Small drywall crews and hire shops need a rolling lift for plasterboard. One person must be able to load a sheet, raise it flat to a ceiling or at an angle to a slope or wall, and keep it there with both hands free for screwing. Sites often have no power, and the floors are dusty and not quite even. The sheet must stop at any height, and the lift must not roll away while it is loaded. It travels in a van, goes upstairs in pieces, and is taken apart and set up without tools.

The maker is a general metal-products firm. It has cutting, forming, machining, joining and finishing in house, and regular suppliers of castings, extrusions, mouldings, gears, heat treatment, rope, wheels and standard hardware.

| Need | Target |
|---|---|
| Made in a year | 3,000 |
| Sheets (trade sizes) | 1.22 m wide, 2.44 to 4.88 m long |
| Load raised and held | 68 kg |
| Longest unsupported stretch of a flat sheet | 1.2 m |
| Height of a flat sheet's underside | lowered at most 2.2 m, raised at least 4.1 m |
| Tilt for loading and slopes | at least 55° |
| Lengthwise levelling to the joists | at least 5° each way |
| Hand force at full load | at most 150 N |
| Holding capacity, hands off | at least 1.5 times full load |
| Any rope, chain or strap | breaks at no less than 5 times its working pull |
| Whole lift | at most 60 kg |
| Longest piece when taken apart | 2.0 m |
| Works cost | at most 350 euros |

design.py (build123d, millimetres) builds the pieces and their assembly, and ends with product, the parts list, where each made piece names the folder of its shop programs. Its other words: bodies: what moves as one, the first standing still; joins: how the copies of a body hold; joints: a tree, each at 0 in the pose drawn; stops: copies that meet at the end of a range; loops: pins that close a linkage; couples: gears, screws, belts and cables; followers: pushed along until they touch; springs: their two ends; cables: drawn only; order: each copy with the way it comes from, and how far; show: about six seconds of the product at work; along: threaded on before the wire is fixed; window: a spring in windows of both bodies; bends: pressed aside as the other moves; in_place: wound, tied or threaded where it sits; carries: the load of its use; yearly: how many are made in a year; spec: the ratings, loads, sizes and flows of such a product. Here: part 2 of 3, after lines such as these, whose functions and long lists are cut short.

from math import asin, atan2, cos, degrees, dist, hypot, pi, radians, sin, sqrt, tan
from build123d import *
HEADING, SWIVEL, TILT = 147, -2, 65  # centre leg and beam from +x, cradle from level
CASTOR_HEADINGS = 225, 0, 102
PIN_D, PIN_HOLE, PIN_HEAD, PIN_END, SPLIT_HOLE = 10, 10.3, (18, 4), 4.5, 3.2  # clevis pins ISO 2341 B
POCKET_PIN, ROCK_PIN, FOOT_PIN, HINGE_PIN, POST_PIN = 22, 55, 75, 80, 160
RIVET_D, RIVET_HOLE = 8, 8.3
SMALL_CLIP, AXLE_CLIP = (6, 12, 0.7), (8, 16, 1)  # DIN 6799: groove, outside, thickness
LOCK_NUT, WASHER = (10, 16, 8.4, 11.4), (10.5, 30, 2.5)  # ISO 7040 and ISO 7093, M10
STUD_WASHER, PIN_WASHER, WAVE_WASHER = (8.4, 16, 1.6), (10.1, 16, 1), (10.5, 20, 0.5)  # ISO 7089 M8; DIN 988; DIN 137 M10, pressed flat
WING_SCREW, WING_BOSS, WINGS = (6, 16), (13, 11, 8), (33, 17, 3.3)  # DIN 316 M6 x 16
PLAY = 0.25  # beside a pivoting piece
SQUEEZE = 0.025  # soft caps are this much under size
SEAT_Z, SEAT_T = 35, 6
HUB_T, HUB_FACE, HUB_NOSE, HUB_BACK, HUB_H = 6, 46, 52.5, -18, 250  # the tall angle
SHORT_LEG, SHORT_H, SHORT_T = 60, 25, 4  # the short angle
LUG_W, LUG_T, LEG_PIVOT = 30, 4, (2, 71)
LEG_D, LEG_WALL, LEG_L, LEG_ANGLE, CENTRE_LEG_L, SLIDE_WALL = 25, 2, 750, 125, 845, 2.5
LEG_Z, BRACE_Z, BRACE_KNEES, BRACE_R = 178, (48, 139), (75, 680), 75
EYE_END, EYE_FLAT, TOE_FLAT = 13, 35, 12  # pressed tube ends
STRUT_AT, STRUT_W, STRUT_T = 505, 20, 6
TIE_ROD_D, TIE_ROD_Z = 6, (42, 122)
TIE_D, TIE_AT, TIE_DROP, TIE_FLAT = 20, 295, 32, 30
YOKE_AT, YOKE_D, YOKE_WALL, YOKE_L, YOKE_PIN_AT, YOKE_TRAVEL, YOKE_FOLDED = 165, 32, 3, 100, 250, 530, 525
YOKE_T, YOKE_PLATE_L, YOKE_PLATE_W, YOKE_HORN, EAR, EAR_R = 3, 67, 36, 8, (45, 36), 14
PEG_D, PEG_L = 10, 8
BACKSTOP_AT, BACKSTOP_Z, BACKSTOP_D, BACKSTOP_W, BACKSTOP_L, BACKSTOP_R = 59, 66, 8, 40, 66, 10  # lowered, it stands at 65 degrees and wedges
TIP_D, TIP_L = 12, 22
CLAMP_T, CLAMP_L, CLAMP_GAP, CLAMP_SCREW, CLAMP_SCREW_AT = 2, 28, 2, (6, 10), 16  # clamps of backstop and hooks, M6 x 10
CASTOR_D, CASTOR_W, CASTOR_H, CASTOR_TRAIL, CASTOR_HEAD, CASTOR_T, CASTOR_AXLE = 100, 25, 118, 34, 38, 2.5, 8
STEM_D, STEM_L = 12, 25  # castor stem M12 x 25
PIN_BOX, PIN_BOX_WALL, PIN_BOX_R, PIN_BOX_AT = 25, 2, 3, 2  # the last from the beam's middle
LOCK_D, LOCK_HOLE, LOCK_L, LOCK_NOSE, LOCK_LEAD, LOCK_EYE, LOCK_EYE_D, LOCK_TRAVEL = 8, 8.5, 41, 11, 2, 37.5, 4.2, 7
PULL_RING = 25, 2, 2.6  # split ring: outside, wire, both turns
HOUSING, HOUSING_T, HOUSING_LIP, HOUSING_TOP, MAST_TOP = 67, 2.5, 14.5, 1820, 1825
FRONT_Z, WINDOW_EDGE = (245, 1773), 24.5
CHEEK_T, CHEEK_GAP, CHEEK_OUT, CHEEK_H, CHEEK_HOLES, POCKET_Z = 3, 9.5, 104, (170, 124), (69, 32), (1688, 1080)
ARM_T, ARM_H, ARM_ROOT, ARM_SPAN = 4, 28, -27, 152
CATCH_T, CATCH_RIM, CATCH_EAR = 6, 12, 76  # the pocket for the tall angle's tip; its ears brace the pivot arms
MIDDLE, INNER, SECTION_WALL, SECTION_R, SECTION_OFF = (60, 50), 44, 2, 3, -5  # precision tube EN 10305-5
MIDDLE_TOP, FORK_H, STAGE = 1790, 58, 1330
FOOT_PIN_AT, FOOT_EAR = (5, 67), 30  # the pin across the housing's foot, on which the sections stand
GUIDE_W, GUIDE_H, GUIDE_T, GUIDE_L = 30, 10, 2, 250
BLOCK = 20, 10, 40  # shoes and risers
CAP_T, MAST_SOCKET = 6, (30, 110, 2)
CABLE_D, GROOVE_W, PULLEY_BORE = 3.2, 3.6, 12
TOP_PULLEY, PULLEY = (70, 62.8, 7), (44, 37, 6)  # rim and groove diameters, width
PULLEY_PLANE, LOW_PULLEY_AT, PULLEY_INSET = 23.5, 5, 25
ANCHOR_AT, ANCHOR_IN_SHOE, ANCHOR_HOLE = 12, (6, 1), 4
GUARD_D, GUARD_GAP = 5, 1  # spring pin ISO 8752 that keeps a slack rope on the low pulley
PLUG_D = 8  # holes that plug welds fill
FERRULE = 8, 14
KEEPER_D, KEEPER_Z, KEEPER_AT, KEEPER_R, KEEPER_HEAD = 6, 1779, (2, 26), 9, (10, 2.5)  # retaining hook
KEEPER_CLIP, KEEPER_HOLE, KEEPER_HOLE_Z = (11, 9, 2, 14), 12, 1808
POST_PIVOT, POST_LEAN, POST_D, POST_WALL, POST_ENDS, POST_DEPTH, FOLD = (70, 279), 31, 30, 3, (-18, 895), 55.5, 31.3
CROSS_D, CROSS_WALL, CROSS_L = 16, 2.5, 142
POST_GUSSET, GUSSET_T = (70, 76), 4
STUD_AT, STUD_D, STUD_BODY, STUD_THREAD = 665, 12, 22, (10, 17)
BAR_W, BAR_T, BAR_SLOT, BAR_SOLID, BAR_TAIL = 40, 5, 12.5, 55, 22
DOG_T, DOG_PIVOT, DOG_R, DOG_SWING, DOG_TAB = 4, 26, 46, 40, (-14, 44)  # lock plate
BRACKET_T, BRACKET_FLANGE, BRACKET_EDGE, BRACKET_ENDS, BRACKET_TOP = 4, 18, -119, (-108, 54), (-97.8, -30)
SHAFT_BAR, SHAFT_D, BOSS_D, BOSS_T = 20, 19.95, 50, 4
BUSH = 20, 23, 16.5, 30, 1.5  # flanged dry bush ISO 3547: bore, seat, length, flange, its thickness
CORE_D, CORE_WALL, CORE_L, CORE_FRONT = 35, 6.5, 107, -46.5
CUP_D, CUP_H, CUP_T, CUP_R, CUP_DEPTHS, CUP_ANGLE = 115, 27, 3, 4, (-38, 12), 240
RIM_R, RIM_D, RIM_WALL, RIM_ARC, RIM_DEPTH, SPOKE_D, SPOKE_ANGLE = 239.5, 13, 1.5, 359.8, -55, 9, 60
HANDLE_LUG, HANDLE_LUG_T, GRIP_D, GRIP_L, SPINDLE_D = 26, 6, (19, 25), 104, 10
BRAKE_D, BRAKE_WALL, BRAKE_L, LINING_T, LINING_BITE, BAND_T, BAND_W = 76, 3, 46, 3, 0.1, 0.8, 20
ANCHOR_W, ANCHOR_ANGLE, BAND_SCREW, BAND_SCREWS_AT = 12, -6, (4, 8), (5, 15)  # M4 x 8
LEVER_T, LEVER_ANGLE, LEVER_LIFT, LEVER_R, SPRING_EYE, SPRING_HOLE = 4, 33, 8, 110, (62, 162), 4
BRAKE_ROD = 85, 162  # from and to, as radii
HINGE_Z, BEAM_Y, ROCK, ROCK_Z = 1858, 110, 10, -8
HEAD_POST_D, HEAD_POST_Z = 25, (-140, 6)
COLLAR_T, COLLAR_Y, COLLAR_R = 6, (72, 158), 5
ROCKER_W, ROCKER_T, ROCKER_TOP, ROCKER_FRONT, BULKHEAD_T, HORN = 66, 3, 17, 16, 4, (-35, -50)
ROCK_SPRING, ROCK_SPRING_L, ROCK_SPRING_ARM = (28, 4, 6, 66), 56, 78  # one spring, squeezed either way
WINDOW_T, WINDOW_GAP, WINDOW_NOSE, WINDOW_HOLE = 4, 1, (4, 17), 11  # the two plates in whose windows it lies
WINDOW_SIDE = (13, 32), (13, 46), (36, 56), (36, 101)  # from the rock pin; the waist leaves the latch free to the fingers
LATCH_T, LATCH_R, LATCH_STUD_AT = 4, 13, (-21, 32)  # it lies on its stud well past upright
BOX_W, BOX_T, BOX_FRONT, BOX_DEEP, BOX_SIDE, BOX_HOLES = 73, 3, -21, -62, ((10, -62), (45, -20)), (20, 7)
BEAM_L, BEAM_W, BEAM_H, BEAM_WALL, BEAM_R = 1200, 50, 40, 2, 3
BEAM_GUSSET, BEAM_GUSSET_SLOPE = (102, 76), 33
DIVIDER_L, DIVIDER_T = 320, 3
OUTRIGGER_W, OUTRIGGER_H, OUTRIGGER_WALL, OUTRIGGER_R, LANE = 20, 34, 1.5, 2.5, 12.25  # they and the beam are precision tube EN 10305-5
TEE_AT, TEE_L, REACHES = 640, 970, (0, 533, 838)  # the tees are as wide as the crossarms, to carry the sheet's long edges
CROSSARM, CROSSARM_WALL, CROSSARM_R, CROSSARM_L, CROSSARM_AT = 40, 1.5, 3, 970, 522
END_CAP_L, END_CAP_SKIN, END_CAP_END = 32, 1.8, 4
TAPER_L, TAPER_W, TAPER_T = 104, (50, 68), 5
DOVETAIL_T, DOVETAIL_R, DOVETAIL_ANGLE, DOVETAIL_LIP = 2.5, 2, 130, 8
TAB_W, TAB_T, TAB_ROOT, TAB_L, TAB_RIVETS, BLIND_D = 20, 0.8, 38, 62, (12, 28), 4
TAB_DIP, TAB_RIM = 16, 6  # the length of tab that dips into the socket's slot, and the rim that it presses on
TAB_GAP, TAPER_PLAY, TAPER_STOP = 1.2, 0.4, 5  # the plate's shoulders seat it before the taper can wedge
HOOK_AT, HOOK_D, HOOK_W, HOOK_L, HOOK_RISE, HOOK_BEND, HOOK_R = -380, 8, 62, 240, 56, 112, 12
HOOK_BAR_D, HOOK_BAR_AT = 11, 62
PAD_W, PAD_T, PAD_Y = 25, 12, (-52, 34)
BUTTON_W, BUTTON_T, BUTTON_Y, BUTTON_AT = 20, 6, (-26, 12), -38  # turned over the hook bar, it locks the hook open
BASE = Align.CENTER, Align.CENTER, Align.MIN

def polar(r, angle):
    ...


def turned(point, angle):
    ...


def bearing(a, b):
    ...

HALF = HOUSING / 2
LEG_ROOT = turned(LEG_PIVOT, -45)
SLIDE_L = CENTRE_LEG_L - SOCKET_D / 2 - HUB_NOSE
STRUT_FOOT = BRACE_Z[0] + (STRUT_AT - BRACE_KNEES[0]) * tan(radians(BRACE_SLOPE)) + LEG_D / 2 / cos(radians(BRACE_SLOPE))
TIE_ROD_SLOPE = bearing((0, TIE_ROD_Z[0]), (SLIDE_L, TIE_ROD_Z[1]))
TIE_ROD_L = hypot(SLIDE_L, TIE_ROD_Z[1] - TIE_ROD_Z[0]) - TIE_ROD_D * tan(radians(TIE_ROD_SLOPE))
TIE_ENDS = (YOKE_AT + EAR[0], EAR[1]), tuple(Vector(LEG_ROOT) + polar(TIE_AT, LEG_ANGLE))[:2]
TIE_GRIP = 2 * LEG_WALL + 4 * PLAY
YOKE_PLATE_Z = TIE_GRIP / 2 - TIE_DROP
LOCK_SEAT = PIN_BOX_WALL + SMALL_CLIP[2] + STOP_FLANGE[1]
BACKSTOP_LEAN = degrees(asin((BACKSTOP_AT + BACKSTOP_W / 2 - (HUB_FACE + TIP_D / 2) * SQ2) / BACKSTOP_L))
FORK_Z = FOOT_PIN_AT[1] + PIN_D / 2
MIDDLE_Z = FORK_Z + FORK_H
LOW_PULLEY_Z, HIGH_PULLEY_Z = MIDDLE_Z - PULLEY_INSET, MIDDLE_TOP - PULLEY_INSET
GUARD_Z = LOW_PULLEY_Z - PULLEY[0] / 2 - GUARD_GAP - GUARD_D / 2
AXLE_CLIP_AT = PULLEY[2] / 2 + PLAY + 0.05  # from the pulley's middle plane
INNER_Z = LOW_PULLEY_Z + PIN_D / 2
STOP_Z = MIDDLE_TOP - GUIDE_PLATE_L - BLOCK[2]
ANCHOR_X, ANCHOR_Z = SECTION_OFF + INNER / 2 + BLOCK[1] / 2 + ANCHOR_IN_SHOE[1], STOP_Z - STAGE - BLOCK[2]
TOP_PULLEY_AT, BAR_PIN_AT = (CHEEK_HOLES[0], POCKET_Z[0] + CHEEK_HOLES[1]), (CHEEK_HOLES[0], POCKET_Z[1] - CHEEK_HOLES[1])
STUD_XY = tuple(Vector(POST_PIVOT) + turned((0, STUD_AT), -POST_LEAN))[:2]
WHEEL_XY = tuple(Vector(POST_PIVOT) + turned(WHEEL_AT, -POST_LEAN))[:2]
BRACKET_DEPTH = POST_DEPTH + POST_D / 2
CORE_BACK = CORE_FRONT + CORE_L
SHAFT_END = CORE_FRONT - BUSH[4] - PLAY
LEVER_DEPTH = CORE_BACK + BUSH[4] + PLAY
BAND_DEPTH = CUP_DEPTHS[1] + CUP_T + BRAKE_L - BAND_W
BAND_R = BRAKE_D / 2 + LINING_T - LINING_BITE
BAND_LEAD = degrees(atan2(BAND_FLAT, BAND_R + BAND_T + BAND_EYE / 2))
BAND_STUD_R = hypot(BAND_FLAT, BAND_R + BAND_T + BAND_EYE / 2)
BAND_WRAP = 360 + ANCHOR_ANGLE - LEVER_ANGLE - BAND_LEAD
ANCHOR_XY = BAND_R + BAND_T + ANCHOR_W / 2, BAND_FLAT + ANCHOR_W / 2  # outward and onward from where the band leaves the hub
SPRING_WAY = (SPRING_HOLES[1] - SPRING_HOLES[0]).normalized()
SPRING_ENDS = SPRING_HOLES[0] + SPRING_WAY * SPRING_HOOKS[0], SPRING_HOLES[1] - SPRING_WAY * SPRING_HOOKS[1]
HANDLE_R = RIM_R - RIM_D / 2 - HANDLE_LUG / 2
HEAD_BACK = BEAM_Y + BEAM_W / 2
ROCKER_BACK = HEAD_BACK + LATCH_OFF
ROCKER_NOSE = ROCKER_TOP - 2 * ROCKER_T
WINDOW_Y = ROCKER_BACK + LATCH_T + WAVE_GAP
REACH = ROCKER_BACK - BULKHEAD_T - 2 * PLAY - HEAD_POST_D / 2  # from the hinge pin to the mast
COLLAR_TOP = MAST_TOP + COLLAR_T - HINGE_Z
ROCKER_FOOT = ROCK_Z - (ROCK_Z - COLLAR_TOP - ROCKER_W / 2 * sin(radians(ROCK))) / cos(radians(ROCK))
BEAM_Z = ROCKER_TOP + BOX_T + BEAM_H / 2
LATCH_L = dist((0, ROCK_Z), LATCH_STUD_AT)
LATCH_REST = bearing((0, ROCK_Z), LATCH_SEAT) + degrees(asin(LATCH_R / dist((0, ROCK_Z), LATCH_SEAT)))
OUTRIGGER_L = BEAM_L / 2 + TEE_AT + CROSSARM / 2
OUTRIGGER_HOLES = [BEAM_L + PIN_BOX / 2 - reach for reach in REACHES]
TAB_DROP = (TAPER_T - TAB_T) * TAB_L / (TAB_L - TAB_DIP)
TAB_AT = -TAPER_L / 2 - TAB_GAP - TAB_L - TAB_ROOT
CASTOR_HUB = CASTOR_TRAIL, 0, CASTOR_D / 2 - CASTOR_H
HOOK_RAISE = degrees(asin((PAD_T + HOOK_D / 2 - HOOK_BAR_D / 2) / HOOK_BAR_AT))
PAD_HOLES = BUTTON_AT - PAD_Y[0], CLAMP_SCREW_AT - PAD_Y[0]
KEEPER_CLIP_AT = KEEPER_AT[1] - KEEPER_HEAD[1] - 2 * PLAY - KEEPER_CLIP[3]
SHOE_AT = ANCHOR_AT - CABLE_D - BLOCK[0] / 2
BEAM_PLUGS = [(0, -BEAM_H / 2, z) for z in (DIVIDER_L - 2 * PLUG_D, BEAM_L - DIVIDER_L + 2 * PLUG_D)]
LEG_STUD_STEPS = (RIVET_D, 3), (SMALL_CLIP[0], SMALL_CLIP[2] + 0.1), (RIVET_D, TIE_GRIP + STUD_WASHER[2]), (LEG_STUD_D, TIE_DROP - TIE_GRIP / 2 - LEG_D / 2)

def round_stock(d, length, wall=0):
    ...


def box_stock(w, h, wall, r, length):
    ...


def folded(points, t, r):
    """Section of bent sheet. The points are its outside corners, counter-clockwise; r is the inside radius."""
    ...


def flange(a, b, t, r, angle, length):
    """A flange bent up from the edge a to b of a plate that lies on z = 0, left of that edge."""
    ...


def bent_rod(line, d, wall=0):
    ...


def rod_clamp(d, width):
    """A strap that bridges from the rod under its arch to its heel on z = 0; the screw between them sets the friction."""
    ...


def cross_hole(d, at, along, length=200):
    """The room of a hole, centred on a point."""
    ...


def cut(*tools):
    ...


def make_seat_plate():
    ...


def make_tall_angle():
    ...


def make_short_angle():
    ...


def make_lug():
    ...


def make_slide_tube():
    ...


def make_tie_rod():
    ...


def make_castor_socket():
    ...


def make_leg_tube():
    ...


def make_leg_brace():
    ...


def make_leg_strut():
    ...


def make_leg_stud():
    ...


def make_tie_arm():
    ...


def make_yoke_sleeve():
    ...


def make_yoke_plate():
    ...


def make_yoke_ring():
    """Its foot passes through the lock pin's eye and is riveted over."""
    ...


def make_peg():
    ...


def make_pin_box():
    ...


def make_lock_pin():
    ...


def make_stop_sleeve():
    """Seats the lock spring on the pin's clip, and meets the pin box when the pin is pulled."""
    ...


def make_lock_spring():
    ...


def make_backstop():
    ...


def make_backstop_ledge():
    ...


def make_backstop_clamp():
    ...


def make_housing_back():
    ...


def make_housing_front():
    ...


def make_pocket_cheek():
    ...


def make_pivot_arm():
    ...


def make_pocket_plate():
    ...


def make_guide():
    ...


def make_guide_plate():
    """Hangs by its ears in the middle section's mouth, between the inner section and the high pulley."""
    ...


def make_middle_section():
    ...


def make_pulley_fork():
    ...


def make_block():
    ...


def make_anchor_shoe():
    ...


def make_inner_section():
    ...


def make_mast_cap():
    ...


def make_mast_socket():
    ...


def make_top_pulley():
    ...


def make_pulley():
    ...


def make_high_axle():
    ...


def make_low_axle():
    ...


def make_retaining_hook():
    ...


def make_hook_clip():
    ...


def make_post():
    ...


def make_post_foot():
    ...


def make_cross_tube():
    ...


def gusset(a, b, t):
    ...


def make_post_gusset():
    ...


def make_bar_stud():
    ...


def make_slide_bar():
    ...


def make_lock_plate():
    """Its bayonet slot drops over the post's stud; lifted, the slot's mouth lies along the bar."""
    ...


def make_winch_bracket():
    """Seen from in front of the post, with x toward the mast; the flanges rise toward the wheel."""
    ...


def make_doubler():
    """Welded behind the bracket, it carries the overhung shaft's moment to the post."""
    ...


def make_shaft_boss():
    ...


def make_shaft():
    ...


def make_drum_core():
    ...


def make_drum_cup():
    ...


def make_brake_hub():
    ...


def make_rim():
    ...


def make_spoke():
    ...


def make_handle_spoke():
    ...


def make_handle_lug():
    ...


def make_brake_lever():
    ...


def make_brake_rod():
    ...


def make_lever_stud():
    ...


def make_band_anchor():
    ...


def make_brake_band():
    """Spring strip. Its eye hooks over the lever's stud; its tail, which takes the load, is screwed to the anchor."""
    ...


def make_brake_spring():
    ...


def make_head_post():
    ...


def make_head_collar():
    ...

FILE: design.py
def saddle(w, t, top, ends):
    """The web and the two bends of a channel that opens downward and runs along y."""
    with BuildPart() as web:
        with BuildSketch(Plane.XZ.offset(-ends[0])):
            add(folded([(w / 2, top - 3 * t), (w / 2, top), (-w / 2, top), (-w / 2, top - 3 * t)], t, t))
        extrude(amount=ends[0] - ends[1])
    return web.part

def make_rocker():
    horn = [turned((BOX_FRONT, z), TILT) for z in HORN]  # the tilted box's front plate lands here
    with BuildPart() as rocker:
        add(saddle(ROCKER_W, ROCKER_T, ROCKER_TOP, (ROCKER_FRONT, ROCKER_BACK)))
        with BuildSketch(Plane.YZ.offset(ROCKER_W / 2 - ROCKER_T), Plane.YZ.offset(-ROCKER_W / 2)):
            Polygon((0, ROCKER_NOSE), polar(ROCKER_NOSE, 220), *horn, (COLLAR_Y[0] - 7, ROCKER_FOOT), (WINDOW_Y, ROCKER_FOOT), (WINDOW_Y, ROCKER_NOSE), align=None)
            Circle(ROCKER_NOSE)
            Circle(PIN_HOLE / 2, mode=Mode.SUBTRACT)
        extrude(amount=ROCKER_T)
    return rocker.part


def make_bulkhead():
    top = ROCKER_TOP - ROCKER_T - ROCK_Z
    with BuildPart() as plate:
        with BuildSketch():
            with Locations((0, top)):
                RectangleRounded(ROCKER_W - 2 * ROCKER_T, top + 14, ROCKER_T + 1, align=(Align.CENTER, Align.MAX))
            Circle(PIN_HOLE / 2, mode=Mode.SUBTRACT)
        extrude(amount=BULKHEAD_T)
    return plate.part


def window_plate(foot):
    """Stands about the rock pin. The rock spring lies in its window, on a nose at each end."""
    side = [(ROCKER_W / 2, foot - ROCK_Z), (ROCKER_W / 2, ROCKER_NOSE - ROCK_Z), *WINDOW_SIDE]
    with BuildPart() as plate:
        with BuildSketch() as outline:
            Polygon(*side, *[(-x, y) for x, y in side[::-1]], align=None)
            fillet(outline.vertices(), WINDOW_T)
            Circle(WINDOW_HOLE / 2, mode=Mode.SUBTRACT)
            with Locations((0, ROCK_SPRING_ARM)):
                RectangleRounded(ROCK_SPRING_L, ROCK_SPRING[0] + 2, 1, mode=Mode.SUBTRACT)
                with GridLocations(ROCK_SPRING_L, 0, 2, 1):
                    RectangleRounded(2 * WINDOW_NOSE[0], WINDOW_NOSE[1], 3)
        extrude(amount=WINDOW_T)
    return plate.part


def make_rocker_window():
    return window_plate(ROCKER_FOOT + 1)


def make_collar_window():
    return window_plate(COLLAR_TOP)


def make_rock_spring():
    return round_stock(ROCK_SPRING[0], ROCK_SPRING_L, ROCK_SPRING[1])


def make_latch():
    with BuildPart() as latch:
        with BuildSketch():
            SlotCenterPoint((LATCH_L / 2, 0), (-1, 0), 2 * LATCH_R)
            with BuildLine(mode=Mode.PRIVATE) as mouth:
                CenterArc((0, 0), LATCH_L, 0, 40)
            SlotArc(mouth.edge(), PEG_D + 2 * PLAY, mode=Mode.SUBTRACT)
            Circle(PIN_HOLE / 2, mode=Mode.SUBTRACT)
        extrude(amount=LATCH_T)
    return latch.part


def make_pivot_box():
    shoulder = ROCKER_TOP - BOX_T
    with BuildPart() as box:
        add(saddle(BOX_W, BOX_T, ROCKER_TOP + BOX_T, (BOX_FRONT, HEAD_BACK)))
        with BuildSketch(Plane.YZ.offset(BOX_W / 2 - BOX_T), Plane.YZ.offset(-BOX_W / 2)):
            Polygon((BOX_FRONT, shoulder), (BOX_FRONT, BOX_DEEP), *BOX_SIDE, (HEAD_BACK - BOX_T, BOX_SIDE[-1][1]), (HEAD_BACK, shoulder), align=None)
            Circle(PIN_HOLE / 2, mode=Mode.SUBTRACT)
        extrude(amount=BOX_T)
        with Locations((0, -4)):
            Hole(BOX_HOLES[1] / 2)
    return box.part


def make_box_front():
    with BuildPart() as plate:
        with BuildSketch():
            with Locations((0, BOX_DEEP)):
                RectangleRounded(BOX_W, ROCKER_TOP + BOX_T - BOX_DEEP, 2 * BOX_T, align=(Align.CENTER, Align.MIN))
            Circle(BOX_HOLES[0] / 2, mode=Mode.SUBTRACT)
        extrude(amount=BOX_T)
    return plate.part


def make_beam_gusset():
    return gusset(*BEAM_GUSSET, BOX_T)


def make_beam():
    with BuildPart() as tube:
        add(box_stock(BEAM_W, BEAM_H, BEAM_WALL, BEAM_R, BEAM_L))
        cut(*[cross_hole(PLUG_D, at, (0, 1, 0), 10) for at in BEAM_PLUGS])
    return tube.part


def make_divider():
    with BuildPart() as strip:
        Box(DIVIDER_T, BEAM_H - 2 * BEAM_WALL - 0.2, DIVIDER_L, align=BASE)
    return strip.part


def taper_corners():
    front, back, y = TAPER_W[0] / 2, TAPER_W[1] / 2, TAPER_L / 2
    return (front, -y), (back, y), (-back, y), (-front, -y)


def make_taper_socket():
    corners, slot = taper_corners(), (TAB_W + 2, TAB_DIP + TAB_GAP)
    with BuildPart() as socket:
        with BuildSketch():
            Polygon(*corners, align=None)
            with Locations((0, -(TAPER_L + slot[1]) / 2)):  # the tab snaps into this slot, and a finger presses it out
                RectangleRounded(slot[0] + 2 * TAB_RIM, slot[1] + 2 * TAB_RIM, TAB_RIM - 1)
                RectangleRounded(*slot, 1, mode=Mode.SUBTRACT)
        extrude(amount=DOVETAIL_T)
        add([flange(*ends, DOVETAIL_T, DOVETAIL_R, DOVETAIL_ANGLE, DOVETAIL_LIP) for ends in (corners[:2], corners[2:])])
    return socket.part


def make_taper_plate():
    (front, start), (back, end) = taper_corners()[:2]
    slope = (back - front) / TAPER_L
    side = [(front - TAPER_PLAY, start), *[(back + x, end - x * slope) for x in (-TAPER_PLAY, TAPER_STOP)], (back + TAPER_STOP, end + TAPER_STOP)]
    with BuildPart() as plate:
        with BuildSketch() as outline:
            Polygon(*side, *[(-x, y) for x, y in side[::-1]], align=None)
            corners = outline.vertices().group_by(Axis.Y)
            fillet(corners[0] + corners[-1], 3)
        extrude(amount=TAPER_T)
    return plate.part


def make_outrigger():
    with BuildPart() as tube:
        add(box_stock(OUTRIGGER_W, OUTRIGGER_H, OUTRIGGER_WALL, OUTRIGGER_R, OUTRIGGER_L))
        cut(*[cross_hole(LOCK_HOLE, (0, 0, z), (1, 0, 0)) for z in OUTRIGGER_HOLES])
    return tube.part


def make_tee():
    return box_stock(CROSSARM, CROSSARM, CROSSARM_WALL, CROSSARM_R, TEE_L)

def make_crossarm():
    with BuildPart() as tube:
        add(box_stock(CROSSARM, CROSSARM, CROSSARM_WALL, CROSSARM_R, CROSSARM_L))
        cut(*[cross_hole(BLIND_D + 0.2, (0, CROSSARM / 2, CROSSARM_L / 2 + TAB_AT + y), (0, 1, 0), 10) for y in TAB_RIVETS])
    return tube.part

def make_spring_tab():
    x, slope = TAB_W / 2, degrees(atan2(TAB_DROP, TAB_L))
    with BuildPart() as tab:
        with BuildSketch():
            Rectangle(TAB_W, TAB_ROOT, align=(Align.CENTER, Align.MIN))
            with Locations(*[(0, y) for y in TAB_RIVETS]):
                Circle(BLIND_D / 2 + 0.1, mode=Mode.SUBTRACT)
        extrude(amount=TAB_T)
        add(flange((x, TAB_ROOT), (-x, TAB_ROOT), TAB_T, 5 * TAB_T, slope, hypot(TAB_L, TAB_DROP) - 0.5))
    return tab.part


def make_hook_pad():
    with BuildPart() as pad:
        Box(PAD_W, PAD_T, PAD_Y[1] - PAD_Y[0], align=BASE)
        cut(*[cross_hole(CLAMP_SCREW[0], (0, 0, z), (0, 1, 0)) for z in PAD_HOLES])
    return pad.part


def make_hook_button():
    with BuildPart() as button:
        with BuildSketch():
            with Locations((0, sum(BUTTON_Y) / 2)):
                RectangleRounded(BUTTON_W, BUTTON_Y[1] - BUTTON_Y[0], 8)
            Circle(WING_SCREW[0] / 2 + 0.3, mode=Mode.SUBTRACT)
        extrude(amount=BUTTON_T)
    return button.part


def make_hook_clamp():
    return rod_clamp(HOOK_D, HOOK_W - 2 * HOOK_R)


def hook_line():
    """The upstand leans back, so that a sheet which lies on the crossarms draws the hook against its stop."""
    x, foot = HOOK_W / 2, Vector(0, -HOOK_L)
    up = Vector(0, *polar(1, 180 - HOOK_BEND))
    with BuildLine() as line:
        sides = [FilletPolyline((s * PLAY, 0), (s * x, 0), foot + (s * x, 0), foot + (s * x, 0) + up * (HOOK_RISE - x), radius=HOOK_R) for s in (1, -1)]
        ThreePointArc(sides[0] @ 1, foot + up * HOOK_RISE, sides[1] @ 1)
    return line.wire()


def make_hook():
    return bent_rod(hook_line(), HOOK_D)


def make_hook_bar():
    return round_stock(HOOK_BAR_D, HOOK_W - HOOK_D)


# Bought parts

def make_castor_head():
    with BuildPart() as head:
        for d, z0, z1 in (STEM_D, -10, STEM_L), (CASTOR_HEAD, -6, 0), (STEM_D + 5, -11, -9):
            with Locations((0, 0, z0)):
                Cylinder(d / 2, z1 - z0, align=BASE)
        fillet(head.edges().filter_by(lambda e: e.length > 3 * CASTOR_HEAD).sort_by(Axis.Z)[-1], 3)
    return head.part


def make_castor_fork():
    top, inside, (x, _, z) = -6.2, CASTOR_W / 2 + 2, CASTOR_HUB
    with BuildPart() as fork:
        with BuildSketch(Plane.XY.offset(top)):
            Circle(CASTOR_HEAD / 2)
            Polygon((-12, -inside), (x, -inside), (x, inside), (-12, inside), align=None)
            Circle(STEM_D / 2 + 0.1, mode=Mode.SUBTRACT)
        extrude(amount=-CASTOR_T)
        with BuildSketch(Plane.XZ.offset(inside), Plane.XZ.offset(-inside - CASTOR_T)):
            Polygon((-14, top), (-14, top - 10), (x - 7, z - 6), (x + 10, z), (x, top), align=None)
            with Locations((x, z)):
                Circle(10)
        extrude(amount=CASTOR_T)
        with BuildSketch(Plane.XZ.offset(-inside - CASTOR_T)):  # side brake pedal
            with Locations((x, z)):
                Circle(15)
                SlotOverall(64, 16, rotation=20)
        extrude(amount=-2 * CASTOR_T)
        add(cross_hole(CASTOR_AXLE, (x, 2, z), (0, 1, 0), 2 * inside + 18))
    return fork.part


def make_castor_wheel():
    with BuildPart() as wheel:
        Cylinder(CASTOR_D / 2, CASTOR_W)
        fillet(wheel.edges().filter_by(GeomType.CIRCLE), 6)
        Cylinder(0.38 * CASTOR_D, CASTOR_W, mode=Mode.SUBTRACT)
        Cylinder(0.38 * CASTOR_D, CASTOR_W - 6)
        Cylinder(CASTOR_AXLE + 2, CASTOR_W + 3.6)
        Hole(CASTOR_AXLE / 2 + 0.1)
    return wheel.part


def make_handle_spindle():
    with BuildPart() as spindle:
        for d, z0, z1 in (SPINDLE_D, -20, GRIP_L), (16, 0, 4), (15, GRIP_L - 1, GRIP_L + 4):
            with Locations((0, 0, z0)):
                Cylinder(d / 2, z1 - z0, align=BASE)
    return spindle.part


def make_handle_grip():
    with BuildPart() as grip:
        with BuildSketch(Plane.XZ) as profile:
            Polygon((5.1, 0), (GRIP_D[0] / 2, 0), (GRIP_D[1] / 2, 0.4 * GRIP_L), (GRIP_D[1] / 2, GRIP_L), (8, GRIP_L), (8, GRIP_L - 5.5), (5.1, GRIP_L - 5.5), align=None)
            fillet(profile.vertices().group_by(Axis.X)[-1], 3)
        revolve(axis=Axis.Z)
    return grip.part


def soft_cap(section, length):
    with BuildPart() as cap:
        with BuildSketch(Plane.XY.offset(-length)):
            offset(section, END_CAP_SKIN)
        extrude(amount=length + END_CAP_END)
        fillet(cap.edges().group_by(Axis.Z)[-1], 2.5)
        extrude(scale(section, 1 - SQUEEZE, mode=Mode.PRIVATE), -length, mode=Mode.SUBTRACT)
    return cap.part


def make_end_cap():
    return soft_cap(RectangleRounded(CROSSARM, CROSSARM, CROSSARM_R), END_CAP_L)


def make_post_cap():
    return soft_cap(Circle(POST_D / 2), 25)


def make_tip():
    with BuildPart() as tip:
        Sphere(TIP_D / 2)
        Cylinder(TIP_D / 2, TIP_L - TIP_D / 2, align=BASE)
        Cylinder((1 - SQUEEZE) * BACKSTOP_D / 2, TIP_L, align=BASE, mode=Mode.SUBTRACT)
    return tip.part


def make_drum_bush():
    bore, seat, length, rim, t = BUSH
    with BuildPart() as bush:
        Cylinder(rim / 2, t, align=BASE)
        with Locations((0, 0, t - length)):
            Cylinder(seat / 2, length, align=BASE)
        Hole(bore / 2)
    return bush.part


def make_brake_lining():
    with BuildPart() as lining:
        with BuildSketch(Plane.XZ):
            with Locations((BAND_R - LINING_T, 0)):
                Rectangle(LINING_T, BAND_W, align=Align.MIN)
        revolve(axis=Axis.Z, revolution_arc=BAND_WRAP)
    return lining.part


def make_ferrule():
    return round_stock(*FERRULE, (FERRULE[0] - CABLE_D) / 2)


def make_pull_ring():
    d, wire, t = PULL_RING
    with BuildPart() as ring:
        with BuildSketch(Plane.XZ):
            with Locations((d / 2 - wire / 2, 0)):
                RectangleRounded(wire, t, 0.7)
        revolve(axis=Axis.Z)
    return ring.part


def make_clevis_pin(length):
    with BuildPart() as pin:
        Cylinder(PIN_HEAD[0] / 2, PIN_HEAD[1], align=BASE)
        with Locations((0, 0, -length)):
            Cylinder(PIN_D / 2, length, align=BASE)
        chamfer(pin.edges().group_by(Axis.Z)[0] + pin.edges().group_by(Axis.Z)[-1], 0.8)
        cut(cross_hole(SPLIT_HOLE, (0, 0, PIN_END - length), (0, 1, 0)))
    return pin.part


def make_split_pin():
    """Lies along y through a pin on the z axis, with its legs opened."""
    with BuildPart() as pin:
        add(cross_hole(2.8, (0, 0.5, 0), (0, 1, 0), PIN_D + 3))
        with Locations((0, PIN_D / 2 + 3.4)):
            Torus(2.1, 0.7)
        for side in 1, -1:
            add(cross_hole(1.4, (side * 3.8, -PIN_D / 2 - 2.3, 0), (side * 2, -1, 0), 8))
    return pin.part


def make_rivet(d, grip):
    with BuildPart() as rivet:
        with BuildSketch(Plane.XZ):
            with BuildLine():
                rim, crown = 0.875 * d, 0.6 * d
                ball = (rim**2 + crown**2) / (2 * crown)
                RadiusArc((0, crown), (rim, 0), ball)
                Polyline((rim, 0), (d / 2, 0), (d / 2, -grip), (rim, -grip))
                RadiusArc((rim, -grip), (0, -grip - crown), ball)
                Line((0, -grip - crown), (0, crown))
            make_face()
        revolve(axis=Axis.Z)
    return rivet.part


def make_blind_rivet():
    grip = TAB_T + CROSSARM_WALL
    with BuildPart() as rivet:
        for d, z0, z1 in (8.4, 0, 1.4), (BLIND_D, -grip, 0), (5.8, -grip - BLIND_D, -grip):
            with Locations((0, 0, z0)):
                Cylinder(d / 2, z1 - z0, align=BASE)
        fillet(rivet.edges().group_by(Axis.Z)[-1], 1)
    return rivet.part


def make_e_clip(groove, outside, t):
    with BuildPart() as clip:
        with BuildSketch():
            Circle(outside / 2)
            Circle(groove / 2, mode=Mode.SUBTRACT)
            Rectangle(outside, 0.85 * groove, align=(Align.MIN, Align.CENTER), mode=Mode.SUBTRACT)
        extrude(amount=t)
    return clip.part


def make_washer(bore, outside, t):
    return round_stock(outside, t, (outside - bore) / 2)


def make_lock_nut():
    d, flats, height, top = LOCK_NUT
    with BuildPart() as nut:
        with BuildSketch():
            RegularPolygon(flats / 2, 6, major_radius=False)
        extrude(amount=height)
        Cylinder(0.46 * flats, top, align=BASE)
        fillet(nut.edges().group_by(Axis.Z)[-1], 1)
        Hole(d / 2)
    return nut.part


def make_clamp_screw():
    with BuildPart() as screw:
        with BuildSketch():
            RegularPolygon(5, 6, major_radius=False)
        extrude(amount=4)
        Cylinder(CLAMP_SCREW[0] / 2, CLAMP_SCREW[1], align=(Align.CENTER, Align.CENTER, Align.MAX))
    return screw.part


def make_wing_screw():
    (seat, top, boss), (span, height, t) = WING_BOSS, WINGS
    lobe = span / 6
    with BuildPart() as screw:
        Cone(seat / 2, top / 2, boss, align=BASE)
        for side in 1, -1:
            with BuildSketch(Plane.XZ):
                with Locations((side * (span / 2 - lobe), height - lobe)):
                    Circle(lobe)
                with Locations((side * top / 4, boss / 2)):
                    Circle(top / 4)
                make_hull()
            extrude(amount=t / 2, both=True)
        Cylinder(WING_SCREW[0] / 2, WING_SCREW[1], align=(Align.CENTER, Align.CENTER, Align.MAX))
    return screw.part


def make_guard_pin():
    with BuildPart() as pin:
        add(round_stock(GUARD_D, MIDDLE[0], 1))
        Box(GUARD_D, 0.8, MIDDLE[0], align=(Align.MIN, Align.CENTER, Align.MIN), mode=Mode.SUBTRACT)
    return pin.part


def make_band_screw():
    d, length = BAND_SCREW
    with BuildPart() as screw:
        Cylinder(0.95 * d, 0.55 * d, align=BASE)
        chamfer(screw.edges().group_by(Axis.Z)[-1], 0.4 * d)
        Cylinder(d / 2, length, align=(Align.CENTER, Align.CENTER, Align.MAX))
        with BuildSketch(Plane.XY.offset(0.55 * d)):
            RegularPolygon(1.25, 6, major_radius=False)
        extrude(amount=-1.3, mode=Mode.SUBTRACT)
    return screw.part


# Frames
ALONG_X, ALONG_Y, FLIP = Rot(0, 90, 0), Rot(-90, 0, 0), Rot(180, 0, 0)  # turn a piece's z to +x, +y and -z
SIDES = 1, -1
MAST = Rot(0, 0, HEADING)  # x along the centre leg
SQUARE = MAST * Rot(0, 0, -45)  # x and y along the housing's faces
SIDE = MAST * Rot(90, 0, 0)  # x along the centre leg, y up, z the depth behind the mast's middle plane
LEGS = [MAST * Pos(LEG_ROOT[0], s * LEG_ROOT[1]) * Rot(0, 0, s * LEG_ANGLE) for s in SIDES]
TIES = [MAST * Pos(TIE_ENDS[0][0], s * EAR[1], LEG_Z - TIE_DROP) * Rot(0, 0, s * bearing(*TIE_ENDS)) for s in SIDES]
STUDS = [leg * Pos(TIE_AT, 0, LEG_Z - TIE_DROP - TIE_GRIP / 2 - STUD_WASHER[2]) for leg in LEGS]
FEET = [MAST * Pos(CENTRE_LEG_L, 0, CASTOR_H), *[leg * Pos(LEG_L, 0, CASTOR_H) for leg in LEGS]]
CASTORS = [Pos(foot.position) * Rot(0, 0, a) for foot, a in zip(FEET, CASTOR_HEADINGS)]
YOKE = MAST * Pos(YOKE_AT, 0, LEG_Z)
BACKSTOP = MAST * Pos(BACKSTOP_AT, 0, BACKSTOP_Z) * Rot(0, -BACKSTOP_LEAN, 0) * Rot(0, 0, 90) * Rot(90, 0, 0)
KEEPER = SQUARE * Pos(HALF + KEEPER_D / 2 + 2 * PLAY, 0, KEEPER_Z)
PULLEYS = [SIDE * Pos(*TOP_PULLEY_AT), *[SQUARE * Pos(PULLEY_PLANE, y, z) * ALONG_X for y, z in ((LOW_PULLEY_AT, LOW_PULLEY_Z), (SECTION_OFF, HIGH_PULLEY_Z))]]
POST = SIDE * Pos(*POST_PIVOT) * Rot(0, 0, -POST_LEAN)
BAR = SIDE * Pos(*STUD_XY) * Rot(0, 0, bearing(BAR_PIN_AT, STUD_XY))
WINCH = SIDE * Pos(*WHEEL_XY)
SPOKES = [WINCH * Pos(0, 0, RIM_DEPTH) * Rot(0, 0, SPOKE_ANGLE + a) for a in (0, 120, 240)]
EYE = WINCH * Pos(-8, -30, CUP_DEPTHS[0] - CUP_T - FERRULE[0] / 2)
HANDLE = SPOKES[0] * Pos(HANDLE_R, 0, -HANDLE_LUG_T / 2) * FLIP
LEVER = WINCH * Pos(0, 0, LEVER_DEPTH) * Rot(0, 0, LEVER_ANGLE)
BAND = WINCH * Pos(0, 0, BAND_DEPTH) * Rot(0, 0, LEVER_ANGLE + BAND_LEAD)
ANCHOR = WINCH * Rot(0, 0, ANCHOR_ANGLE) * Pos(*ANCHOR_XY, BAND_DEPTH)
HEAD = Pos((SQUARE * Pos(SECTION_OFF, SECTION_OFF, HINGE_Z)).position) * Rot(0, 0, SWIVEL) * Pos(0, -REACH)
LATCH = HEAD * Pos(0, ROCKER_BACK + LATCH_T, ROCK_Z) * Rot(90, 0, 0) * Rot(0, 0, LATCH_REST)
WINDOWS = [HEAD * Pos(0, WINDOW_Y + y, ROCK_Z) * Rot(90, 0, 0) for y in (WINDOW_T, 2 * WINDOW_T + WINDOW_GAP)]
ROCK_SEAT = WINDOWS[0] * Pos(-ROCK_SPRING_L / 2, ROCK_SPRING_ARM, -WINDOW_GAP / 2) * ALONG_X
CRADLE = HEAD * Rot(TILT, 0, 0)
BEAM = CRADLE * Pos(0, BEAM_Y, BEAM_Z)
ENDS = [BEAM * Rot(0, 0, 180), BEAM]  # x points out of the beam's left and right end
ARMS = [BEAM * Pos(-s * CROSSARM_AT, 0, BEAM_H / 2 + DOVETAIL_T + TAPER_T) for s in SIDES]  # the crossarms' undersides
TEES = [end * Pos(TEE_AT, -LANE, OUTRIGGER_H / 2 + BLOCK[1] + CROSSARM / 2) * ALONG_Y for end in ENDS]
CROSSARMS = [arm * Pos(0, 0, CROSSARM / 2) * ALONG_Y for arm in ARMS]
HOOKS = [arm * Pos(0, HOOK_AT, -PAD_T - HOOK_D / 2) * Rot(-HOOK_RAISE, 0, 0) for arm in ARMS]
UNDER = Rot(0, 180, 0)
CLAMPS = [*[arm * Pos(0, HOOK_AT, -PAD_T) * UNDER for arm in ARMS], MAST * Pos(BACKSTOP_AT, 0, BACKSTOP_Z + BACKSTOP_D / 2) * Rot(0, 0, -90) * UNDER]
BUTTONS = [clamp * Pos(0, BUTTON_AT) for clamp in CLAMPS[:2]]
LOCKS = [MAST * Pos(YOKE_PIN_AT, 0, LEG_Z - YOKE_D / 2) * Rot(0, 0, 90) * FLIP,  # z points out of each pin box's seat
         *[end * Pos(BEAM_L / 2 + PIN_BOX / 2, PIN_BOX_AT) * ALONG_Y for end in ENDS]]
CLEVISES = [(SIDE * Pos(*at, -CHEEK_GAP / 2 - CHEEK_T) * FLIP, POCKET_PIN) for at in (TOP_PULLEY_AT, BAR_PIN_AT)] + [
    (SIDE * Pos(*POST_PIVOT, -ARM_SPAN / 2) * FLIP, POST_PIN),
    (HEAD * Pos(0, REACH - HEAD_POST_D / 2 - 2 * PLAY - BULKHEAD_T, ROCK_Z) * Rot(90, 0, 0) * Rot(0, 0, 90), ROCK_PIN),
    (CRADLE * Pos(-BOX_W / 2, 0) * Rot(0, -90, 0), HINGE_PIN),
    (SQUARE * Pos(FOOT_PIN_AT[0], HALF, FOOT_PIN_AT[1]) * ALONG_Y, FOOT_PIN)]
DOG_DEPTH = -BAR_T / 2 - 2 * PLAY - DOG_T
SHOULDERS = [BAR * Pos(0, 0, DOG_DEPTH - PLAY) * FLIP, WINCH * Pos(0, 0, SHAFT_END) * FLIP]  # of the bar stud and the shaft

if __name__ == "__main__":
    lug, cheek, cap, peg, tip, bush = make_lug(), make_pocket_cheek(), make_end_cap(), make_peg(), make_tip(), make_drum_bush()
    nut = make_lock_nut()
    assembly = Compound(children=[
        MAST * Pos(0, 0, SEAT_Z - SEAT_T) * make_seat_plate(),  # Seat plate-1
        SQUARE * Pos(0, 0, SEAT_Z) * make_tall_angle(),  # Tall angle-1
        SQUARE * Pos(-SHORT_LEG / 2, -SHORT_LEG / 2, SEAT_Z) * make_short_angle(),  # Short angle-1
        *[MAST * Pos(LEG_ROOT[0], s * LEG_ROOT[1], z + dz) * Rot(0, 0, -90 + s * 45) * lug
          for s in SIDES for z in (BRACE_Z[0], LEG_Z) for dz in (-TIE_GRIP / 2 - LUG_T, TIE_GRIP / 2)],  # Lug

        MAST * Pos(HUB_NOSE, 0, LEG_Z) * make_slide_tube(),  # Slide tube-1

        MAST * Pos(HUB_NOSE + SLIDE_L / 2, 0, sum(TIE_ROD_Z) / 2) * Rot(0, 90 - TIE_ROD_SLOPE, 0) * Pos(0, 0, -TIE_ROD_L / 2) * make_tie_rod(),  # Tie rod-1
        *[foot * make_castor_socket() for foot in FEET],  # Castor socket
        *[castor * make_castor_head() for castor in CASTORS],  # Castor head
        *[castor * make_castor_fork() for castor in CASTORS],  # Castor fork
        *[castor * Pos(CASTOR_HUB) * ALONG_Y * make_castor_wheel() for castor in CASTORS],  # Castor wheel
        *[leg * Pos(0, 0, LEG_Z) * make_leg_tube() for leg in LEGS],  # Leg tube
        *[leg * Pos(0, 0, BRACE_Z[0]) * make_leg_brace() for leg in LEGS],  # Leg brace
        *[leg * Pos(STRUT_AT, 0, STRUT_FOOT) * Rot(90, 0, 0) * make_leg_strut() for leg in LEGS],  # Leg strut
        *[leg * Pos(TIE_AT, 0, LEG_Z - LEG_D / 2 - sum(h for _, h in LEG_STUD_STEPS)) * make_leg_stud() for leg in LEGS],  # Leg stud
        *[leg * Pos(0, 0, z + TIE_GRIP / 2 + LUG_T) * make_rivet(RIVET_D, TIE_GRIP + 2 * LUG_T) for leg in LEGS for z in (BRACE_Z[0], LEG_Z)],  # Leg rivet
        *[tie * Pos(-EYE_END, 0) * make_tie_arm() for tie in TIES],  # Tie arm
        *[tie * Pos(0, 0, TIE_GRIP / 2 + YOKE_T) * make_rivet(RIVET_D, TIE_GRIP + YOKE_T) for tie in TIES],  # Tie rivet
        YOKE * ALONG_X * make_yoke_sleeve(),  # Yoke sleeve-1
        YOKE * Pos(0, 0, YOKE_PLATE_Z) * make_yoke_plate(),  # Yoke plate-1
        YOKE * Pos(YOKE_PIN_AT - YOKE_AT, 0) * Rot(0, 0, 90) * Rot(90, 0, 0) * make_yoke_ring(),  # Yoke ring-1
        YOKE * Pos(-PEG_D / 2, 0, -LEG_D / 2) * FLIP * peg,  # Peg-1
        CRADLE * Pos(LATCH_STUD_AT[0], HEAD_BACK, LATCH_STUD_AT[1]) * ALONG_Y * peg,  # Peg-2
        *[lock * Pos(0, PIN_BOX / 2, PIN_BOX / 2) * Rot(90, 0, 0) * make_pin_box() for lock in LOCKS],  # Pin box
        *[lock * Pos(0, 0, PIN_BOX_WALL - LOCK_NOSE) * make_lock_pin() for lock in LOCKS],  # Lock pin
        *[lock * Pos(0, 0, PIN_BOX - PIN_BOX_WALL - LOCK_TRAVEL) * FLIP * make_stop_sleeve() for lock in LOCKS],  # Stop sleeve
        *[lock * Pos(0, 0, LOCK_SEAT) * make_lock_spring() for lock in LOCKS],  # Lock spring
        *[lock * Pos(0, 0, PIN_BOX_WALL) * Rot(0, 0, 90) * make_e_clip(*SMALL_CLIP) for lock in LOCKS],  # Small clip
        *[stud * Pos(0, 0, -SMALL_CLIP[2] - 0.05) * make_e_clip(*SMALL_CLIP) for stud in STUDS],  # Small clip
        *[stud * make_washer(*STUD_WASHER) for stud in STUDS],  # Stud washer
        *[lock * Pos(0, 0, PIN_BOX_WALL - LOCK_NOSE + LOCK_EYE) * Rot(a, 0, 0) * Pos(0, (PULL_RING[0] - PULL_RING[1]) / 2 - 0.45) * make_pull_ring()
          for lock, a in zip(LOCKS[1:], (TILT, 0))],  # Pull ring
        MAST * Pos(HUB_NOSE, 0, BACKSTOP_Z + BACKSTOP_D / 2) * make_backstop_ledge(),  # Backstop ledge-1
        BACKSTOP * make_backstop(),  # Backstop-1
        *[BACKSTOP * Pos(s * BACKSTOP_W / 2, BACKSTOP_L) * Rot(90, 0, 0) * tip for s in SIDES],  # Tip
        LEVER * Pos(BRAKE_ROD[1], 0, -BACKSTOP_D / 2) * Rot(0, -90, 0) * tip,  # Tip-3
        CLAMPS[2] * make_backstop_clamp(),  # Backstop clamp-1

        SQUARE * Pos(0, 0, SEAT_Z) * make_housing_back(),  # Housing back-1
        SQUARE * Pos(0, 0, FRONT_Z[0]) * make_housing_front(),  # Housing front-1
        *[SIDE * Pos(0, z, depth) * cheek for z in POCKET_Z for depth in (-CHEEK_GAP / 2 - CHEEK_T, CHEEK_GAP / 2)],  # Pocket cheek
        *[MAST * Pos(0, 0, POST_PIVOT[1]) * Rot(a, 0, 0) * make_pivot_arm() for a in (0, 180)],  # Pivot arm
        SQUARE * Pos(0, 0, POST_PIVOT[1] - ARM_H / 2 - CATCH_T) * make_pocket_plate(),  # Pocket plate-1
        SQUARE * Pos(0, HALF - HOUSING_T - GUIDE_H, MIDDLE_Z + BLOCK[2] + STAGE) * make_guide(),  # Guide-1
        SQUARE * Pos(MIDDLE[0] / 2 - SECTION_WALL - GUIDE_H, SECTION_OFF, MIDDLE_TOP) * ALONG_X * Rot(0, 0, 90) * make_guide_plate(),  # Guide plate-1
        SQUARE * Pos(0, SECTION_OFF, MIDDLE_Z) * make_middle_section(),  # Middle section-1
        SQUARE * Pos(0, SECTION_OFF, FORK_Z) * make_pulley_fork(),  # Pulley fork-1
        SQUARE * Pos((BLOCK[0] - GUIDE_W) / 2, SECTION_OFF + (MIDDLE[1] + BLOCK[1]) / 2, MIDDLE_Z) * make_block(),  # Shoe-1
        SQUARE * Pos(MIDDLE[0] / 2 - SECTION_WALL - BLOCK[1] / 2, SHOE_AT, STOP_Z) * Rot(0, 0, 90) * make_block(),  # Shoe-2
        SQUARE * Pos(SECTION_OFF, SECTION_OFF, INNER_Z) * make_inner_section(),  # Inner section-1
        SQUARE * Pos(ANCHOR_X - ANCHOR_IN_SHOE[1], ANCHOR_AT - ANCHOR_IN_SHOE[0], ANCHOR_Z) * Rot(0, 0, -90) * make_anchor_shoe(),  # Anchor shoe-1
        SQUARE * Pos(SECTION_OFF, SECTION_OFF, MAST_TOP - CAP_T) * make_mast_cap(),  # Mast cap-1
        SQUARE * Pos(SECTION_OFF, SECTION_OFF, MAST_TOP - MAST_SOCKET[1]) * make_mast_socket(),  # Mast socket-1
        PULLEYS[0] * Pos(0, 0, -TOP_PULLEY[2] / 2) * make_top_pulley(),  # Top pulley-1
        *[place * Pos(0, 0, -PULLEY[2] / 2) * make_pulley() for place in PULLEYS[1:]],  # Pulley
        *[place * Pos(0, 0, -PULLEY[2] / 2) * round_stock(PULLEY_BORE, PULLEY[2], (PULLEY_BORE - PIN_D) / 2) for place in PULLEYS],  # Pulley bush
        PULLEYS[1] * Pos(0, 0, MIDDLE[0] / 2 - PULLEY_PLANE) * FLIP * make_low_axle(),  # Low axle-1
        PULLEYS[2] * Pos(0, 0, MIDDLE[0] / 2 - PULLEY_PLANE - GUIDE_H - GUIDE_T) * make_high_axle(),  # High axle-1
        *[place * Pos(0, 0, AXLE_CLIP_AT) * make_e_clip(*AXLE_CLIP) for place in (PULLEYS[1] * Rot(0, 0, 180), PULLEYS[1] * UNDER, PULLEYS[2])],  # Axle clip
        SQUARE * Pos(-MIDDLE[0] / 2, LOW_PULLEY_AT, GUARD_Z) * ALONG_X * make_guard_pin(),  # Guard pin-1
        SQUARE * Pos(ANCHOR_X, ANCHOR_AT, ANCHOR_Z - FERRULE[1]) * make_ferrule(),  # Ferrule-1
        EYE * ALONG_X * make_ferrule(),  # Ferrule-2
        KEEPER * make_retaining_hook(),  # Retaining hook-1
        SQUARE * Pos(HALF + KEEPER_CLIP[1], KEEPER_CLIP_AT, KEEPER_Z) * ALONG_Y * Rot(0, 0, 90) * make_hook_clip(),  # Hook clip-1
        *[place * make_clevis_pin(length) for place, length in CLEVISES[:2]],  # Pocket pin
        CLEVISES[2][0] * make_clevis_pin(POST_PIN),  # Post pin-1
        CLEVISES[3][0] * make_clevis_pin(ROCK_PIN),  # Rock pin-1
        CLEVISES[4][0] * make_clevis_pin(HINGE_PIN),  # Hinge pin-1
        CLEVISES[5][0] * make_clevis_pin(FOOT_PIN),  # Foot pin-1
        *[CLEVISES[n][0] * Pos(0, 0, -grip) * FLIP * make_washer(*PIN_WASHER) for n, grip in ((2, ARM_SPAN), (5, HOUSING))],  # Pin washer
        *[place * Pos(0, 0, PIN_END - length) * make_split_pin() for place, length in CLEVISES],  # Split pin

        POST * Pos(0, POST_ENDS[0], POST_DEPTH) * ALONG_Y * make_post(),  # Post-1
        POST * Pos(0, POST_ENDS[1], POST_DEPTH) * ALONG_Y * make_post_cap(),  # Post cap-1
        POST * Pos(0, POST_ENDS[0], POST_DEPTH) * ALONG_Y * make_post_foot(),  # Post foot-1
        POST * Pos(0, 0, -CROSS_L / 2) * make_cross_tube(),  # Cross tube-1
        POST * Pos(-GUSSET_T / 2, CROSS_D / 2, POST_DEPTH - POST_D / 2) * ALONG_X * make_post_gusset(),  # Post gusset-1
        BAR * Pos(0, 0, DOG_DEPTH - PLAY - STUD_THREAD[1]) * make_bar_stud(),  # Bar stud-1
        BAR * Pos(0, 0, -BAR_T / 2) * make_slide_bar(),  # Slide bar-1
        BAR * Pos(DOG_PIVOT, 0, DOG_DEPTH) * make_lock_plate(),  # Lock plate-1
        BAR * Pos(DOG_PIVOT, 0, BAR_T / 2) * make_rivet(RIVET_D, BAR_T + DOG_T + 4 * PLAY),  # Lock rivet-1
        *[shoulder * make_washer(*WASHER) for shoulder in SHOULDERS],  # Washer
        *[shoulder * Pos(0, 0, WASHER[2]) * nut for shoulder in SHOULDERS],  # Lock nut
        HANDLE * Pos(0, 0, -HANDLE_LUG_T) * FLIP * nut,  # Lock nut-3
        WINCH * Pos(0, 0, BRACKET_DEPTH + BRACKET_T) * UNDER * make_winch_bracket(),  # Winch bracket-1
        WINCH * Pos(0, 0, BRACKET_DEPTH + BRACKET_T) * Rot(0, 0, -POST_LEAN) * make_doubler(),  # Doubler-1
        WINCH * Pos(0, 0, BRACKET_DEPTH - BOSS_T) * make_shaft_boss(),  # Shaft boss-1
        WINCH * Pos(0, 0, SHAFT_END - STUD_THREAD[1]) * make_shaft(),  # Shaft-1
        WINCH * Pos(0, 0, CORE_FRONT) * make_drum_core(),  # Drum core-1
        *[WINCH * place * bush for place in (Pos(0, 0, CORE_FRONT) * FLIP, Pos(0, 0, CORE_BACK))],  # Drum bush
        *[WINCH * Rot(0, 0, CUP_ANGLE) * place * make_drum_cup() for place in (Pos(0, 0, CUP_DEPTHS[0]) * FLIP, Pos(0, 0, CUP_DEPTHS[1]))],  # Drum cup
        WINCH * Pos(0, 0, CUP_DEPTHS[1] + CUP_T) * make_brake_hub(),  # Brake hub-1
        SPOKES[1] * Rot(0, 0, 60) * make_rim(),  # Rim-1
        SPOKES[0] * Pos(CUP_D / 2, 0) * ALONG_X * make_handle_spoke(),  # Handle spoke-1
        *[spoke * Pos(CUP_D / 2, 0) * ALONG_X * make_spoke() for spoke in SPOKES[1:]],  # Spoke
        HANDLE * Pos(0, 0, -HANDLE_LUG_T) * make_handle_lug(),  # Handle lug-1
        HANDLE * make_handle_spindle(),  # Handle spindle-1
        HANDLE * Pos(0, 0, 4.25) * make_handle_grip(),  # Handle grip-1
        LEVER * make_brake_lever(),  # Brake lever-1
        LEVER * Pos(BRAKE_ROD[0], 0, -BACKSTOP_D / 2) * ALONG_X * make_brake_rod(),  # Brake rod-1
        LEVER * Pos(BAND_STUD_R, 0, LEVER_T) * FLIP * make_lever_stud(),  # Lever stud-1
        ANCHOR * make_band_anchor(),  # Band anchor-1
        *[ANCHOR * Pos(-ANCHOR_W / 2 - BAND_T, 0, z) * Rot(0, -90, 0) * make_band_screw() for z in BAND_SCREWS_AT],  # Band screw

        BAND * make_brake_band(),  # Brake band-1
        BAND * make_brake_lining(),  # Brake lining-1
        WINCH * Plane(SPRING_ENDS[0], z_dir=SPRING_WAY).location * make_brake_spring(),  # Brake spring-1

        HEAD * Pos(0, REACH, HEAD_POST_Z[0]) * make_head_post(),  # Head post-1
        HEAD * Pos(0, REACH, COLLAR_TOP - COLLAR_T) * make_head_collar(),  # Head collar-1
        HEAD * make_rocker(),  # Rocker-1
        *[HEAD * Pos(0, y, ROCK_Z) * Rot(90, 0, 0) * make_bulkhead() for y in (REACH - HEAD_POST_D / 2 - 2 * PLAY, ROCKER_BACK)],  # Bulkhead
        WINDOWS[0] * make_rocker_window(),  # Rocker window-1
        WINDOWS[1] * make_collar_window(),  # Collar window-1
        ROCK_SEAT * make_rock_spring(),  # Rock spring-1
        LATCH * make_latch(),  # Latch-1
        LATCH * FLIP * make_washer(*WAVE_WASHER),  # Wave washer-1
        CRADLE * make_pivot_box(),  # Pivot box-1
        CRADLE * Pos(0, BOX_FRONT) * Rot(90, 0, 0) * make_box_front(),  # Box front-1
        BEAM * Pos(-BEAM_L / 2, 0) * ALONG_X * Rot(0, 0, 90) * make_beam(),  # Beam-1
        *[BEAM * Pos(s * BOX_W / 2, BEAM_R + 1 - BEAM_W / 2, -BEAM_H / 2) * Rot(180 + BEAM_GUSSET_SLOPE, 0, 0) * turn * make_beam_gusset()
          for s, turn in zip(SIDES, (Pos(), Pos(0, 0, BOX_T) * UNDER))],  # Beam gusset
        *[end * Pos(BEAM_L / 2 - DIVIDER_L, 0) * ALONG_X * Rot(0, 0, 90) * make_divider() for end in ENDS],  # Divider
        *[arm * Pos(0, 0, -TAPER_T - DOVETAIL_T) * make_taper_socket() for arm in ARMS],  # Taper socket
        *[end * Pos(-BEAM_L / 2, -LANE) * ALONG_X * Rot(0, 0, 90) * make_outrigger() for end in ENDS],  # Outrigger
        *[end * Pos(TEE_AT - BLOCK[2] / 2, -LANE, (OUTRIGGER_H + BLOCK[1]) / 2) * ALONG_X * Rot(0, 0, 90) * make_block() for end in ENDS],  # Riser
        *[tee * Pos(0, 0, -TEE_L / 2) * make_tee() for tee in TEES],  # Tee
        *[arm * Pos(0, 0, -CROSSARM_L / 2) * make_crossarm() for arm in CROSSARMS],  # Crossarm
        *[tube * turn * Pos(0, 0, length / 2) * cap for tubes, length in ((TEES, TEE_L), (CROSSARMS, CROSSARM_L)) for tube in tubes for turn in (Pos(), FLIP)],  # End cap
        *[arm * Pos(0, 0, -TAPER_T) * make_taper_plate() for arm in ARMS],  # Taper plate
        *[arm * Pos(0, TAB_AT) * UNDER * make_spring_tab() for arm in ARMS],  # Spring tab
        *[arm * Pos(0, TAB_AT + y, -TAB_T) * UNDER * make_blind_rivet() for arm in ARMS for y in TAB_RIVETS],  # Blind rivet
        *[arm * Pos(0, HOOK_AT + PAD_Y[0], -PAD_T / 2) * ALONG_Y * make_hook_pad() for arm in ARMS],  # Hook pad
        *[button * make_hook_button() for button in BUTTONS],  # Hook button
        *[button * Pos(0, 0, BUTTON_T) * make_wing_screw() for button in BUTTONS],  # Wing screw
        *[clamp * make_hook_clamp() for clamp in CLAMPS[:2]],  # Hook clamp
